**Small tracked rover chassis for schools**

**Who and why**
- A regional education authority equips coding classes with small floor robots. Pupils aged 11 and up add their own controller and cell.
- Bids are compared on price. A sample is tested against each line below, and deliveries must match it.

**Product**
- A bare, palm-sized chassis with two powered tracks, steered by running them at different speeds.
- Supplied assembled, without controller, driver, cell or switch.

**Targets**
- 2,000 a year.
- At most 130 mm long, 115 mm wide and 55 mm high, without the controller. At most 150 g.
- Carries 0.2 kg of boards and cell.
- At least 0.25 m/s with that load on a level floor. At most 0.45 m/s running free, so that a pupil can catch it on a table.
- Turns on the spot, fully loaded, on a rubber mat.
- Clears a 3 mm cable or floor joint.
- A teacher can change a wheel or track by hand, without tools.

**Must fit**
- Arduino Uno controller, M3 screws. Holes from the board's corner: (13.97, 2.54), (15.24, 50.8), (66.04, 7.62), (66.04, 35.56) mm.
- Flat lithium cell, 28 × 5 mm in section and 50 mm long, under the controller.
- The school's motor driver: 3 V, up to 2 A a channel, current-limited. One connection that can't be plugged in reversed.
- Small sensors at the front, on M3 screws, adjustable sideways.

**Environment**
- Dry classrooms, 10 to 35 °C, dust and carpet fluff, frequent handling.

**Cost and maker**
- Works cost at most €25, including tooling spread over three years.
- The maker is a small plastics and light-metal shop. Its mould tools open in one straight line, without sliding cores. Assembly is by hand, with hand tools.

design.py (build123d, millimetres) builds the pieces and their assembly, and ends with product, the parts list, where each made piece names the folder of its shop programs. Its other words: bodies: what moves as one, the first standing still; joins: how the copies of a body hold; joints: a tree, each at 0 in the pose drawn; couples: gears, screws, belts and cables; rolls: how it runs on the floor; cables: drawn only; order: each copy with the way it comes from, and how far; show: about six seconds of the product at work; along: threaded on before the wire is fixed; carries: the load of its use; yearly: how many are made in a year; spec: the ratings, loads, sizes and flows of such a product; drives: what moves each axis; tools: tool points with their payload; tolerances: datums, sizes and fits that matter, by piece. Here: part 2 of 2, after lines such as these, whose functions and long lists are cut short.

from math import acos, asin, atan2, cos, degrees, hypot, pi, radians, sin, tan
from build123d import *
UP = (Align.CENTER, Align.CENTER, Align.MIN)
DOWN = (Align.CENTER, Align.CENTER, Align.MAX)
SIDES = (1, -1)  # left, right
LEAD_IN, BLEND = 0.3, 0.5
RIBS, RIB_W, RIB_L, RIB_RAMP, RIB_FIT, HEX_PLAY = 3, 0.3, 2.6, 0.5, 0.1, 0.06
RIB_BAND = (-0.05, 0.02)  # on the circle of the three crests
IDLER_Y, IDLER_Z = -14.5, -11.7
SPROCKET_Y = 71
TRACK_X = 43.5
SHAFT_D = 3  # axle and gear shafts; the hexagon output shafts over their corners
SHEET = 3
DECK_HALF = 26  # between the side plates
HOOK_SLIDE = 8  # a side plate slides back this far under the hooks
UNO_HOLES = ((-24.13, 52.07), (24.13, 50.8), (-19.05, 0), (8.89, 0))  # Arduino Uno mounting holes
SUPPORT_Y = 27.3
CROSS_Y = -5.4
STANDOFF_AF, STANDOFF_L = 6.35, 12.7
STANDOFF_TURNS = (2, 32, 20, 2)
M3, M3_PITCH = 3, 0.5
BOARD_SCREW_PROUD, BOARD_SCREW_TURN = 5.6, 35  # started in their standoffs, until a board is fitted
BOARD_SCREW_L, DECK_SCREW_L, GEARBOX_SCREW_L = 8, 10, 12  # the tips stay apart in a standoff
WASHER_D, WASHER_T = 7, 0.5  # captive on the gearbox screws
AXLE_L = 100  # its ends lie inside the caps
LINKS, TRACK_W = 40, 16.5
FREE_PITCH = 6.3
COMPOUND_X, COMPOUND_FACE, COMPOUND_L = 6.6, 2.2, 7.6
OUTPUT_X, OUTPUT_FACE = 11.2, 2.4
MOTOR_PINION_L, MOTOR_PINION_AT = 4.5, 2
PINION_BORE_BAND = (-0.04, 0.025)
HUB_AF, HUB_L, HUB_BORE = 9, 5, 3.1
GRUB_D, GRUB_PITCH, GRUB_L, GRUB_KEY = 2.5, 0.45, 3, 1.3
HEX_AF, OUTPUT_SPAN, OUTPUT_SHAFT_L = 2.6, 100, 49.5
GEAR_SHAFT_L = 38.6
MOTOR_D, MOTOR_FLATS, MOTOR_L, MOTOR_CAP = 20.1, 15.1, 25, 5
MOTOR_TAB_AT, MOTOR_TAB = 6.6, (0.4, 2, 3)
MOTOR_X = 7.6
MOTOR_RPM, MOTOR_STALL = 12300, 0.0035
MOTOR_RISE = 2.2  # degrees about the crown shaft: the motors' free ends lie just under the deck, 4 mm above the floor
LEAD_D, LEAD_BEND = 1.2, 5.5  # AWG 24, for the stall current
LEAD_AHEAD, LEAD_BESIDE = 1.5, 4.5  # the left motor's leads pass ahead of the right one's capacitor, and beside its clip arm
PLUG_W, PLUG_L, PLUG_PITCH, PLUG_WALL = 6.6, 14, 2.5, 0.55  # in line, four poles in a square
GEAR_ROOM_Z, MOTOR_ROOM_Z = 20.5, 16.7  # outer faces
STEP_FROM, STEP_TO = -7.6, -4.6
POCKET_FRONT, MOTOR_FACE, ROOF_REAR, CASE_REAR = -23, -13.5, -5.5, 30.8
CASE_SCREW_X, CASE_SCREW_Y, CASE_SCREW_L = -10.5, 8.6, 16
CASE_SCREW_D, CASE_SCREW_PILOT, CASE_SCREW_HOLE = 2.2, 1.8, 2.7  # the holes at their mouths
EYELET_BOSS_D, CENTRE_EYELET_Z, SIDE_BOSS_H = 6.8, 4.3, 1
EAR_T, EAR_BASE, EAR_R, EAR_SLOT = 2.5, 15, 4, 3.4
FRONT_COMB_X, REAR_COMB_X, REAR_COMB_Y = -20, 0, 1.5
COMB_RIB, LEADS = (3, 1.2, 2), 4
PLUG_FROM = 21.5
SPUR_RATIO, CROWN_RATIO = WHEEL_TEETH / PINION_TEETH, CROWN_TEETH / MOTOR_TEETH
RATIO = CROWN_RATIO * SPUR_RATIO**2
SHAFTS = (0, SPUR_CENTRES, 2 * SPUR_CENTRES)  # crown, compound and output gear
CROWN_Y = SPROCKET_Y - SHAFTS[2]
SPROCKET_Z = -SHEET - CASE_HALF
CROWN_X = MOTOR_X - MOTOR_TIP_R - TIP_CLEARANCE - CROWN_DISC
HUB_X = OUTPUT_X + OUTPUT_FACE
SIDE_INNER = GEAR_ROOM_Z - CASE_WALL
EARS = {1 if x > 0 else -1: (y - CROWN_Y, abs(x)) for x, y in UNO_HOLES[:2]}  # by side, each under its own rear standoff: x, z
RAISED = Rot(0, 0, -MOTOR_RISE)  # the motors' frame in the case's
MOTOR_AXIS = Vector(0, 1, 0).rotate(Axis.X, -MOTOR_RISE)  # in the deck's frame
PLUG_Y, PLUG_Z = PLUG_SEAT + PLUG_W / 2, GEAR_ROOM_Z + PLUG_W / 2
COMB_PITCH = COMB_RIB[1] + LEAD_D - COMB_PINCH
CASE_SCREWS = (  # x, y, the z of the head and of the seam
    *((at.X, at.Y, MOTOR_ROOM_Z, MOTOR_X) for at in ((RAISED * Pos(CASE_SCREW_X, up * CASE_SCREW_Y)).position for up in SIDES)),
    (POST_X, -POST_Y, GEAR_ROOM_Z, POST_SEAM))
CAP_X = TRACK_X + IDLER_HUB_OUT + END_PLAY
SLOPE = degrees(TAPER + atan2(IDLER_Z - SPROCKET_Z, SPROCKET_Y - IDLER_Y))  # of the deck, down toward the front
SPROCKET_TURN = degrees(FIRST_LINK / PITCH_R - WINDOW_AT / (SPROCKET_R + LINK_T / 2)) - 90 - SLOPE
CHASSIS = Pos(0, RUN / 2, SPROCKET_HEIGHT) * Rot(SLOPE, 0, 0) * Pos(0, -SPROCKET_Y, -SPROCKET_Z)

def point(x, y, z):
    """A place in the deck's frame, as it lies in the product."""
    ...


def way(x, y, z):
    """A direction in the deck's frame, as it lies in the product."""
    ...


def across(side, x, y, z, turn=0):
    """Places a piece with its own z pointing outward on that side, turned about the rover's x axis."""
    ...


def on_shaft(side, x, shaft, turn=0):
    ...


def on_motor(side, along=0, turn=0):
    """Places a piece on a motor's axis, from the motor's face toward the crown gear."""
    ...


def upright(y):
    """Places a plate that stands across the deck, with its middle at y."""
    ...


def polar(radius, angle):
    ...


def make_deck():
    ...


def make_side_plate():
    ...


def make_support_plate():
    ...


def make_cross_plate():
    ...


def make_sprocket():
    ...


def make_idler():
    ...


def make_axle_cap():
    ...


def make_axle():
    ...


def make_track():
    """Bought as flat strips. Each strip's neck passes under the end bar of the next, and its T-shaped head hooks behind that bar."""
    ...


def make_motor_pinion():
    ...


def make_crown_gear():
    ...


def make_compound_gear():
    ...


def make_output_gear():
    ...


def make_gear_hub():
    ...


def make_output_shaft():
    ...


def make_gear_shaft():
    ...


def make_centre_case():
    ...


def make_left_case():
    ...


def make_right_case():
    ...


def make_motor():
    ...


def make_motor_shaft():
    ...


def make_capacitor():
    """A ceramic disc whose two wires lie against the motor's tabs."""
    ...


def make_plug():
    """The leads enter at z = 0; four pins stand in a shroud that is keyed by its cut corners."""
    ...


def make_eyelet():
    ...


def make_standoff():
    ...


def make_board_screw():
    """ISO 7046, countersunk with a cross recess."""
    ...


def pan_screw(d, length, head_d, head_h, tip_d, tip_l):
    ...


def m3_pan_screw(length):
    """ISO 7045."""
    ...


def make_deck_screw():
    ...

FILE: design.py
def make_gearbox_screw():
    """ISO 10644: a pan head screw whose washer is captive."""
    with BuildPart() as screw:
        with Locations((0, 0, WASHER_T)):
            add(m3_pan_screw(GEARBOX_SCREW_L))
        Cylinder(WASHER_D / 2, WASHER_T, align=UP)
    return screw.part


def make_case_screw():
    return pan_screw(CASE_SCREW_D, CASE_SCREW_L, 4.2, 1.8, 0.4, 1.75)


def make_grub_screw():
    with BuildPart() as screw:
        Cylinder(GRUB_D / 2, GRUB_L, align=DOWN)
        chamfer(screw.edges().sort_by(Axis.Z)[0], LEAD_IN)
        with BuildSketch():
            RegularPolygon(GRUB_KEY / 2, 6, major_radius=False)
        extrude(amount=-1.2, mode=Mode.SUBTRACT)
    return screw.part


if __name__ == "__main__":
    side_plate, sprocket, idler, axle_cap, track = make_side_plate(), make_sprocket(), make_idler(), make_axle_cap(), make_track()
    motor, motor_shaft, motor_pinion, capacitor = make_motor(), make_motor_shaft(), make_motor_pinion(), make_capacitor()
    crown_gear, compound_gear, output_gear, gear_hub = make_crown_gear(), make_compound_gear(), make_output_gear(), make_gear_hub()
    output_shaft, gear_shaft, eyelet, grub_screw = make_output_shaft(), make_gear_shaft(), make_eyelet(), make_grub_screw()
    standoff, board_screw, deck_screw, case_screw = make_standoff(), make_board_screw(), make_deck_screw(), make_case_screw()
    gearbox_screw = make_gearbox_screw()

    case = on_shaft(1, 0, 0)
    output_turn = SPROCKET_TURN
    compound_turn = -SPUR_RATIO * output_turn
    crown_turn = -SPUR_RATIO * compound_turn
    pinion_turn = CROWN_RATIO * (crown_turn + MOTOR_RISE)
    under_ear = -SHEET - EAR_T
    upside_down = Rot(180, 0, 0)

    assembly = Compound(children=[
        CHASSIS * Pos(0, 0, -SHEET) * make_deck(),  # Deck-1
        *[across(1, x, 0, 0) * side_plate for x in (DECK_HALF, -DECK_HALF - SHEET)],  # Side plate
        upright(SUPPORT_Y) * make_support_plate(),  # Support plate-1
        upright(CROSS_Y) * make_cross_plate(),  # Cross plate-1
        *[CHASSIS * Pos(x, y) * Rot(0, 0, turn) * standoff for (x, y), turn in zip(UNO_HOLES, STANDOFF_TURNS)],  # Standoff
        *[CHASSIS * Pos(x, y, STANDOFF_L + BOARD_SCREW_PROUD) * Rot(0, 0, BOARD_SCREW_TURN) * board_screw for x, y in UNO_HOLES[1:]],  # Board screw
        *[CHASSIS * Pos(x, y, -SHEET) * upside_down * deck_screw for x, y in UNO_HOLES[2:]],  # Deck screw
        *[CHASSIS * Pos(x, y, under_ear) * upside_down * gearbox_screw for x, y in UNO_HOLES[:2]],  # Gearbox screw
        across(1, -AXLE_L / 2, IDLER_Y, IDLER_Z) * make_axle(),  # Axle-1
        *[across(side, TRACK_X, IDLER_Y, IDLER_Z) * idler for side in SIDES],  # Idler
        *[across(side, CAP_X, IDLER_Y, IDLER_Z) * axle_cap for side in SIDES],  # Axle cap
        *[on_shaft(side, TRACK_X, 2, output_turn) * sprocket for side in SIDES],  # Sprocket
        *[on_shaft(1, side * TRACK_X, 2, -SLOPE) * track for side in SIDES],  # Track
        case * make_centre_case(),  # Centre case-1
        case * make_left_case(),  # Left case-1
        case * make_right_case(),  # Right case-1
        *[across(side, head, CROWN_Y + x, SPROCKET_Z + y) * case_screw for side in SIDES for x, y, head, _ in CASE_SCREWS],  # Case screw
        *[on_shaft(1, -GEAR_SHAFT_L / 2, shaft) * gear_shaft for shaft in (0, 1)],  # Gear shaft
        *[on_shaft(side, CENTRE_EYELET_Z, 2) * upside_down * eyelet for side in SIDES],  # Eyelet
        *[on_shaft(side, SIDE_INNER, 2) * eyelet for side in SIDES],  # Eyelet
        *[on_shaft(side, CROWN_X, 0, crown_turn) * crown_gear for side in SIDES],  # Crown gear
        *[on_shaft(side, COMPOUND_X, 1, compound_turn) * compound_gear for side in SIDES],  # Compound gear
        *[on_shaft(side, OUTPUT_X, 2, output_turn) * output_gear for side in SIDES],  # Output gear
        *[on_shaft(side, HUB_X, 2, output_turn) * gear_hub for side in SIDES],  # Gear hub
        *[on_shaft(side, HUB_X + HUB_L / 2, 2, output_turn) * Pos(0, HEX_AF / 2 + GRUB_L) * Rot(-90, 0, 0) * grub_screw for side in SIDES],  # Grub screw, thread lock
        *[on_shaft(side, OUTPUT_SPAN / 2 - OUTPUT_SHAFT_L, 2, output_turn) * output_shaft for side in SIDES],  # Output shaft
        *[on_motor(side) * motor for side in SIDES],  # Motor
        *[on_motor(side) * motor_shaft for side in SIDES],  # Motor shaft
        *[on_motor(side, MOTOR_PINION_AT, -side * pinion_turn) * motor_pinion for side in SIDES],  # Motor pinion
        *[on_motor(side, -MOTOR_L - MOTOR_TAB[2]) * capacitor for side in SIDES],  # Capacitor
        case * Pos(PLUG_FROM, PLUG_Y, -PLUG_Z) * Rot(0, 90, 0) * make_plug(),  # Motor plug-1
    ])


def made(folder, material, finish):
    return {"folder": folder, "material": material, "finish": finish}


BLACK, ORANGE, YELLOW, GREY = "#0c0c0e plastic", "#ff6a10 plastic", "#e2bd1c plastic", "#5d5b4e plastic"
MOTOR_UNIT = f"small brushed DC motor 130, 3 V, {MOTOR_RPM} rpm"
HANDS = ((1, "left", 1), (-1, "right", 2))  # side, its name, the number of its copies
RUNNING_TORQUE, GEAR_EFFICIENCY = 0.026, 0.75  # N m at each sprocket; three greased meshes
PAYLOAD = 0.2


def bodies_of(side, hand, n):
    return {
        f"{hand} sprocket": [f"{piece}-{n}" for piece in ("Output shaft", "Gear hub", "Grub screw, thread lock", "Output gear", "Sprocket")],
        f"{hand} compound gear": [f"Compound gear-{n}"],
        f"{hand} crown gear": [f"Crown gear-{n}"],
        f"{hand} rotor": [f"Motor shaft-{n}", f"Motor pinion-{n}"],
        f"{hand} idler": [f"Idler-{n}"],
    }


def joints_of(side, hand, n):
    def hinge(name, at, axis=(1, 0, 0)):
        return {"name": f"{hand} {name}", "type": "hinge", "on": "frame", "moves": f"{hand} {name}", "at": point(*at), "axis": way(*axis)}

    return [
        hinge("sprocket", (side * GEAR_ROOM_Z, SPROCKET_Y, SPROCKET_Z)),
        hinge("compound gear", (side * COMPOUND_X, CROWN_Y + SHAFTS[1], SPROCKET_Z)),
        hinge("crown gear", (side * CROWN_X, CROWN_Y, SPROCKET_Z)),
        hinge("rotor", (side * MOTOR_X, CROWN_Y + MOTOR_FACE * MOTOR_AXIS.Y, SPROCKET_Z + MOTOR_FACE * MOTOR_AXIS.Z), MOTOR_AXIS),
        hinge("idler", (side * TRACK_X, IDLER_Y, IDLER_Z)),
    ]


def couples_of(side, hand, n):
    def mesh(follows, drive, ratio, *gears):
        return {"follows": f"{hand} {follows}", "drive": f"{hand} {drive}", "ratio": ratio, "between": [f"{gear}-{n}" for gear in gears]}

    return [
        mesh("compound gear", "sprocket", -SPUR_RATIO, "Compound gear", "Output gear"),
        mesh("crown gear", "compound gear", -SPUR_RATIO, "Crown gear", "Compound gear"),
        mesh("rotor", "crown gear", -side * CROWN_RATIO, "Motor pinion", "Crown gear"),
        {"follows": f"{hand} idler", "drive": f"{hand} sprocket", "between": [f"Idler-{n}", f"Sprocket-{n}"], "belt": f"Track-{n}"},
    ]


def joins_of(side, hand, n):
    case = f"{hand.capitalize()} case-1"
    return [
        [f"Axle cap-{n}", "Axle-1", "press"],
        [f"Sprocket-{n}", f"Output shaft-{n}", "press"],
        [f"Motor pinion-{n}", f"Motor shaft-{n}", "press"],
        [f"Eyelet-{n}", "Centre case-1", "press"],
        [f"Eyelet-{n + 2}", case, "press"],
        [f"Motor-{n}", case, "snap"],
        ["Cross plate-1", f"Side plate-{n}", "snap"],
        [f"Capacitor-{n}", f"Motor-{n}", "solder"],
    ]


def leads_of(side, hand, n):
    """Both leads of a motor: from its tabs round the right clip arm, through the two combs and up behind the ear to the plug.
    They are pressed into the combs once the gearbox screws are tight."""
    tab_x = MOTOR_FACE - MOTOR_L - MOTOR_TAB[2]
    low, high, grip = MOTOR_ROOM_Z + LEAD_D / 2, GEAR_ROOM_Z + LEAD_D / 2, COMB_RIB[0] / 2
    bend_x, bend_y, slot = (tab_x - LEAD_AHEAD, LEAD_BESIDE, 0.5) if side > 0 else (tab_x, MOTOR_TAB_AT, 1.5)
    top_slot = (LEADS - 1) / 2
    leads = []
    for colour, up in (("red", 1), ("black", -1)):
        along_motor = [  # in the right case's frame: the place, and the way that the lead runs there
            ((tab_x, up * MOTOR_TAB_AT, MOTOR_TAB[1] / 2 - side * MOTOR_X), (0, 0, 1)),
            ((bend_x, up * bend_y, low - LEAD_BEND), (0, 0, 1)),
            ((bend_x + LEAD_BEND, up * (bend_y - LEAD_D / 4), low), (1, -up / 5, 0)),
            *(((x, up * slot * COMB_PITCH, low), (1, 0, 0)) for x in (FRONT_COMB_X - grip, FRONT_COMB_X + grip))]
        route = [tuple((RAISED * Pos(v)).position for v in pair) for pair in along_motor]
        in_comb = REAR_COMB_Y + up * slot * COMB_PITCH
        under_screw = in_comb + (top_slot - up * slot) * COMB_RIB[1] / 2
        along_wall = [(STEP_TO, in_comb, high), (REAR_COMB_X + grip, in_comb, high), (EARS[-1][0] + M3 / 2, under_screw, high),
                      (PLUG_FROM, PLUG_Y + up * PLUG_PITCH / 2, PLUG_Z - side * PLUG_PITCH / 2)]
        route += [(Vector(at), Vector(1, 0, 0)) for at in along_wall]
        through = [["frame", point(-at.Z, CROWN_Y + at.X, SPROCKET_Z + at.Y), way(-to.Z, to.X, to.Y)] for at, to in route]
        leads.append({"d": LEAD_D, "finish": f"{colour} plastic", "through": through})
    return leads


def put(copies, direction, travel):
    return {"put": copies, "from": way(*direction), "travel": travel}


def gear_train_steps(side, hand, n):
    out = (side, 0, 0)
    return [
        put([f"Eyelet-{n}"], out, 20),
        put([f"Crown gear-{n}"], out, 25),
        put([f"Compound gear-{n}"], out, 20),
        {"group": f"{hand} output", "steps": [
            {"put": [f"Output shaft-{n}"]},
            put([f"Gear hub-{n}"], (-side, 0, 0), 25),
            put([f"Grub screw, thread lock-{n}"], (0, *polar(side, radians(SPROCKET_TURN + 90))), 8),
            put([f"Output gear-{n}"], (-side, 0, 0), 20)]},
        put([f"@{hand} output"], out, 25),
        {"group": f"{hand} case", "steps": [{"put": [f"{hand.capitalize()} case-1"]}, put([f"Eyelet-{n + 2}"], (-side, 0, 0), 20)]},
        put([f"@{hand} case"], out, 50),
        put([f"Case screw-{3 * n - k}" for k in range(3)], out, 20),
    ]


def motor_steps(side, hand, n):
    return [
        {"group": f"{hand} motor", "steps": [
            {"put": [f"Motor-{n}", f"Motor shaft-{n}"]},
            put([f"Motor pinion-{n}"], MOTOR_AXIS, 10),
            put([f"Capacitor-{n}"], -MOTOR_AXIS, 6)]},
        put([f"@{hand} motor"], -MOTOR_AXIS, 42),
    ]


def standoff_steps(screw, numbers, travel):
    """One at a time: the screw goes through the deck, and its standoff is run onto it while the driver holds it."""
    return [step for k, n in enumerate(numbers, 1) for step in (put([f"{screw}-{k}"], (0, 0, -1), travel), put([f"Standoff-{n}"], (0, 0, 1), 12))]


def side_plate_steps(side, hand, n):
    return [{"put": [f"Side plate-{n}"], "path": [way(0, -HOOK_SLIDE, 0), way(side * 12, 0, 0)]}]


def wheel_steps(side, hand, n):
    out = (side, 0, 0)
    # The two strips are laid round the wheels, drawn taut and hooked together.
    return [put([f"Idler-{n}"], out, 25), put([f"Axle cap-{n}"], out, 10), put([f"Sprocket-{n}"], out, 25), {"put": [f"Track-{n}"], "in_place": "wound"}]


def both(entries_of):
    return [entry for hand in HANDS for entry in entries_of(*hand)]


product = {
    "name": "Small tracked rover chassis",
    "yearly": 2000,
    "pieces": {
        "Deck": made("deck", "PC", BLACK),
        "Side plate": made("side_plate", "PC", BLACK),
        "Support plate": made("support_plate", "PC", BLACK),
        "Cross plate": made("cross_plate", "PC", BLACK),
        "Axle": made("axle", "stainless steel 303", "stainless steel"),
        "Idler": made("idler", "ABS", ORANGE),
        "Axle cap": made("axle_cap", "ABS", ORANGE),
        "Sprocket": made("sprocket", "ABS", ORANGE),
        "Centre case": made("centre_case", "ABS", GREY),
        "Left case": made("left_case", "ABS", GREY),
        "Right case": made("right_case", "ABS", GREY),
        "Gear shaft": made("gear_shaft", "stainless steel 303", "stainless steel"),
        "Output shaft": made("output_shaft", "free-cutting steel 11SMnPb30", "#c9b24a zinc steel"),
        "Gear hub": made("gear_hub", "brass C360", "brass"),
        "Motor pinion": made("motor_pinion", "acetal (POM)", "#e8e4d8 plastic"),
        "Crown gear": made("crown_gear", "acetal (POM)", YELLOW),
        "Compound gear": made("compound_gear", "acetal (POM)", YELLOW),
        "Output gear": made("output_gear", "acetal (POM)", YELLOW),
        "Track": {"bought": f"elastomer track belt {TRACK_W} wide, {FREE_PITCH} pitch, a 30-link and a 10-link strip hooked together (Tamiya 70100 pattern)",
                  "material": "TPE", "finish": "#38393c rubber", "grams": 6},
        "Motor": {"bought": MOTOR_UNIT, "material": "steel", "finish": "zinc steel", "grams": 16.6},
        "Motor shaft": {"bought": MOTOR_UNIT, "material": "steel", "finish": "steel", "grams": 0.27},
        "Capacitor": {"bought": "ceramic disc capacitor 100 nF 50 V", "material": "ceramic", "finish": "#b9772c plastic", "grams": 0.1},
        "Motor plug": {"bought": "keyed in-line cable plug, 4 poles in two rows, 2.5 pitch, 3 A", "material": "PA6", "finish": BLACK, "grams": 0.7},
        "Eyelet": {"bought": "drawn brass eyelet 3.1 x 3.8 x 4, plain bearing", "material": "brass", "finish": "brass", "grams": 0.15},
        "Standoff": {"bought": "hexagon standoff M3 x 12.7, female-female, 6.35 across flats, black nylon", "material": "PA6", "finish": BLACK, "grams": 0.4,
                     "threads": [{"male": False, "d": M3, "pitch": M3_PITCH, "from": [0, 0, 0], "to": [0, 0, STANDOFF_L]}]},
        "Board screw": {"bought": f"countersunk cross-head screw M3 x {BOARD_SCREW_L}, ISO 7046", "material": "steel", "finish": "blackened steel", "grams": 0.45,
                        "threads": [{"male": True, "d": M3, "pitch": M3_PITCH, "from": [0, 0, -1.65], "to": [0, 0, -BOARD_SCREW_L]}]},
        "Deck screw": {"bought": f"ISO7045 M3x{DECK_SCREW_L}"},
        "Gearbox screw": {"bought": f"pan head screw M3 x {GEARBOX_SCREW_L} with captive washer, ISO 10644", "material": "steel", "finish": "zinc steel", "grams": 1.1,
                          "threads": [{"male": True, "d": M3, "pitch": M3_PITCH, "from": [0, 0, 0], "to": [0, 0, WASHER_T - GEARBOX_SCREW_L]}]},
        "Case screw": {"bought": f"TAPPING {CASE_SCREW_D}x{CASE_SCREW_L}"},
        "Grub screw, thread lock": {"bought": f"ISO4026 M{GRUB_D}x{GRUB_L}"},
    },
    "bodies": {"frame": ["Deck-1"], **bodies_of(*HANDS[0]), **bodies_of(*HANDS[1])},
    "joins": [["Support plate-1", "Deck-1", "snap"], *both(joins_of)],
    "joints": both(joints_of),
    "couples": both(couples_of),
    "drives": [{"joint": f"{hand} sprocket", "by": [f"Motor-{n}", f"Motor shaft-{n}"], "rated": RUNNING_TORQUE,
                "peak": round(MOTOR_STALL * RATIO * GEAR_EFFICIENCY, 2), "speed": round(6 * MOTOR_RPM / RATIO), "brake": False} for _, hand, n in HANDS],
    "rolls": {"along": [0, -1, 0], "driven_by": "left sprocket",
              "wheels": [[f"{hand} sprocket", f"Sprocket-{n}"] for _, hand, n in HANDS]},
    "tools": [{"on": "Deck-1", "at": point(0, SUPPORT_Y, 0), "payload_kg": PAYLOAD}],
    # The kit is sold without boards, cell or switch. Each motor (3 V, 0.15 A free, 2.1 A stalled) has a 100 nF capacitor, and
    # a red and a black lead to two poles of a keyed 3 A plug, which is fixed under the deck's right rear corner and faces the rear.
    # There the buyer plugs in a dual H-bridge, which must limit a stall, and is fed by the buyer's protected 3.7 V cell through
    "cables": both(leads_of),
    "order": [
        {"put": ["Deck-1"]},
        put(["Support plate-1"], (0, 0, 1), 12),
        {"group": "gearbox", "steps": [
            {"put": ["Centre case-1"]}, put(["Gear shaft-1", "Gear shaft-2"], (1, 0, 0), 35), *both(gear_train_steps), *both(motor_steps),
            put(["Motor plug-1"], (0, 0, 1), 10)]},
        *standoff_steps("Deck screw", (3, 4), 12),
        put(["@gearbox"], (0, 0, -1), 15),
        *standoff_steps("Gearbox screw", (1, 2), 37),
        *both(side_plate_steps),
        put(["Cross plate-1"], (0, 0, -1), 20),
        put(["Axle-1"], (1, 0, 0), 85),
        *both(wheel_steps),
        put([f"Board screw-{k}" for k in range(1, 4)], (0, 0, 1), 8),
    ],
    "show": [
        {"move": {"left sprocket": 360, "right sprocket": 360}, "seconds": 2},
        {"move": {"right sprocket": 540}, "seconds": 1},
        {"move": {"left sprocket": 540}, "seconds": 1},
        {"move": {"left sprocket": 0, "right sprocket": 0}, "seconds": 2.5},
    ],
    "carries": [{"on": ["Deck-1"], "newtons": round(9.81 * PAYLOAD)}],
    # The pinion's bore and the ribs of caps and sprockets are held close, so that they always grip their smooth shafts.
    "tolerances": {
        "Motor pinion": {"features": [{"at": [0, 0, MOTOR_PINION_L / 2], "size": list(PINION_BORE_BAND)}]},
        "Axle cap": {"features": [{"at": [0, 0, AXLE_L / 2 - CAP_X - RIB_L / 2], "d": SHAFT_D - RIB_FIT, "size": list(RIB_BAND)}]},
        "Sprocket": {"features": [{"at": [0, 0, OUTPUT_SPAN / 2 - TRACK_X - RIB_L / 2], "d": HEX_AF - RIB_FIT, "size": list(RIB_BAND)}]},
    },
    "spec": {"size": [105, 115, None], "grams": 135, "volts": 3},
}
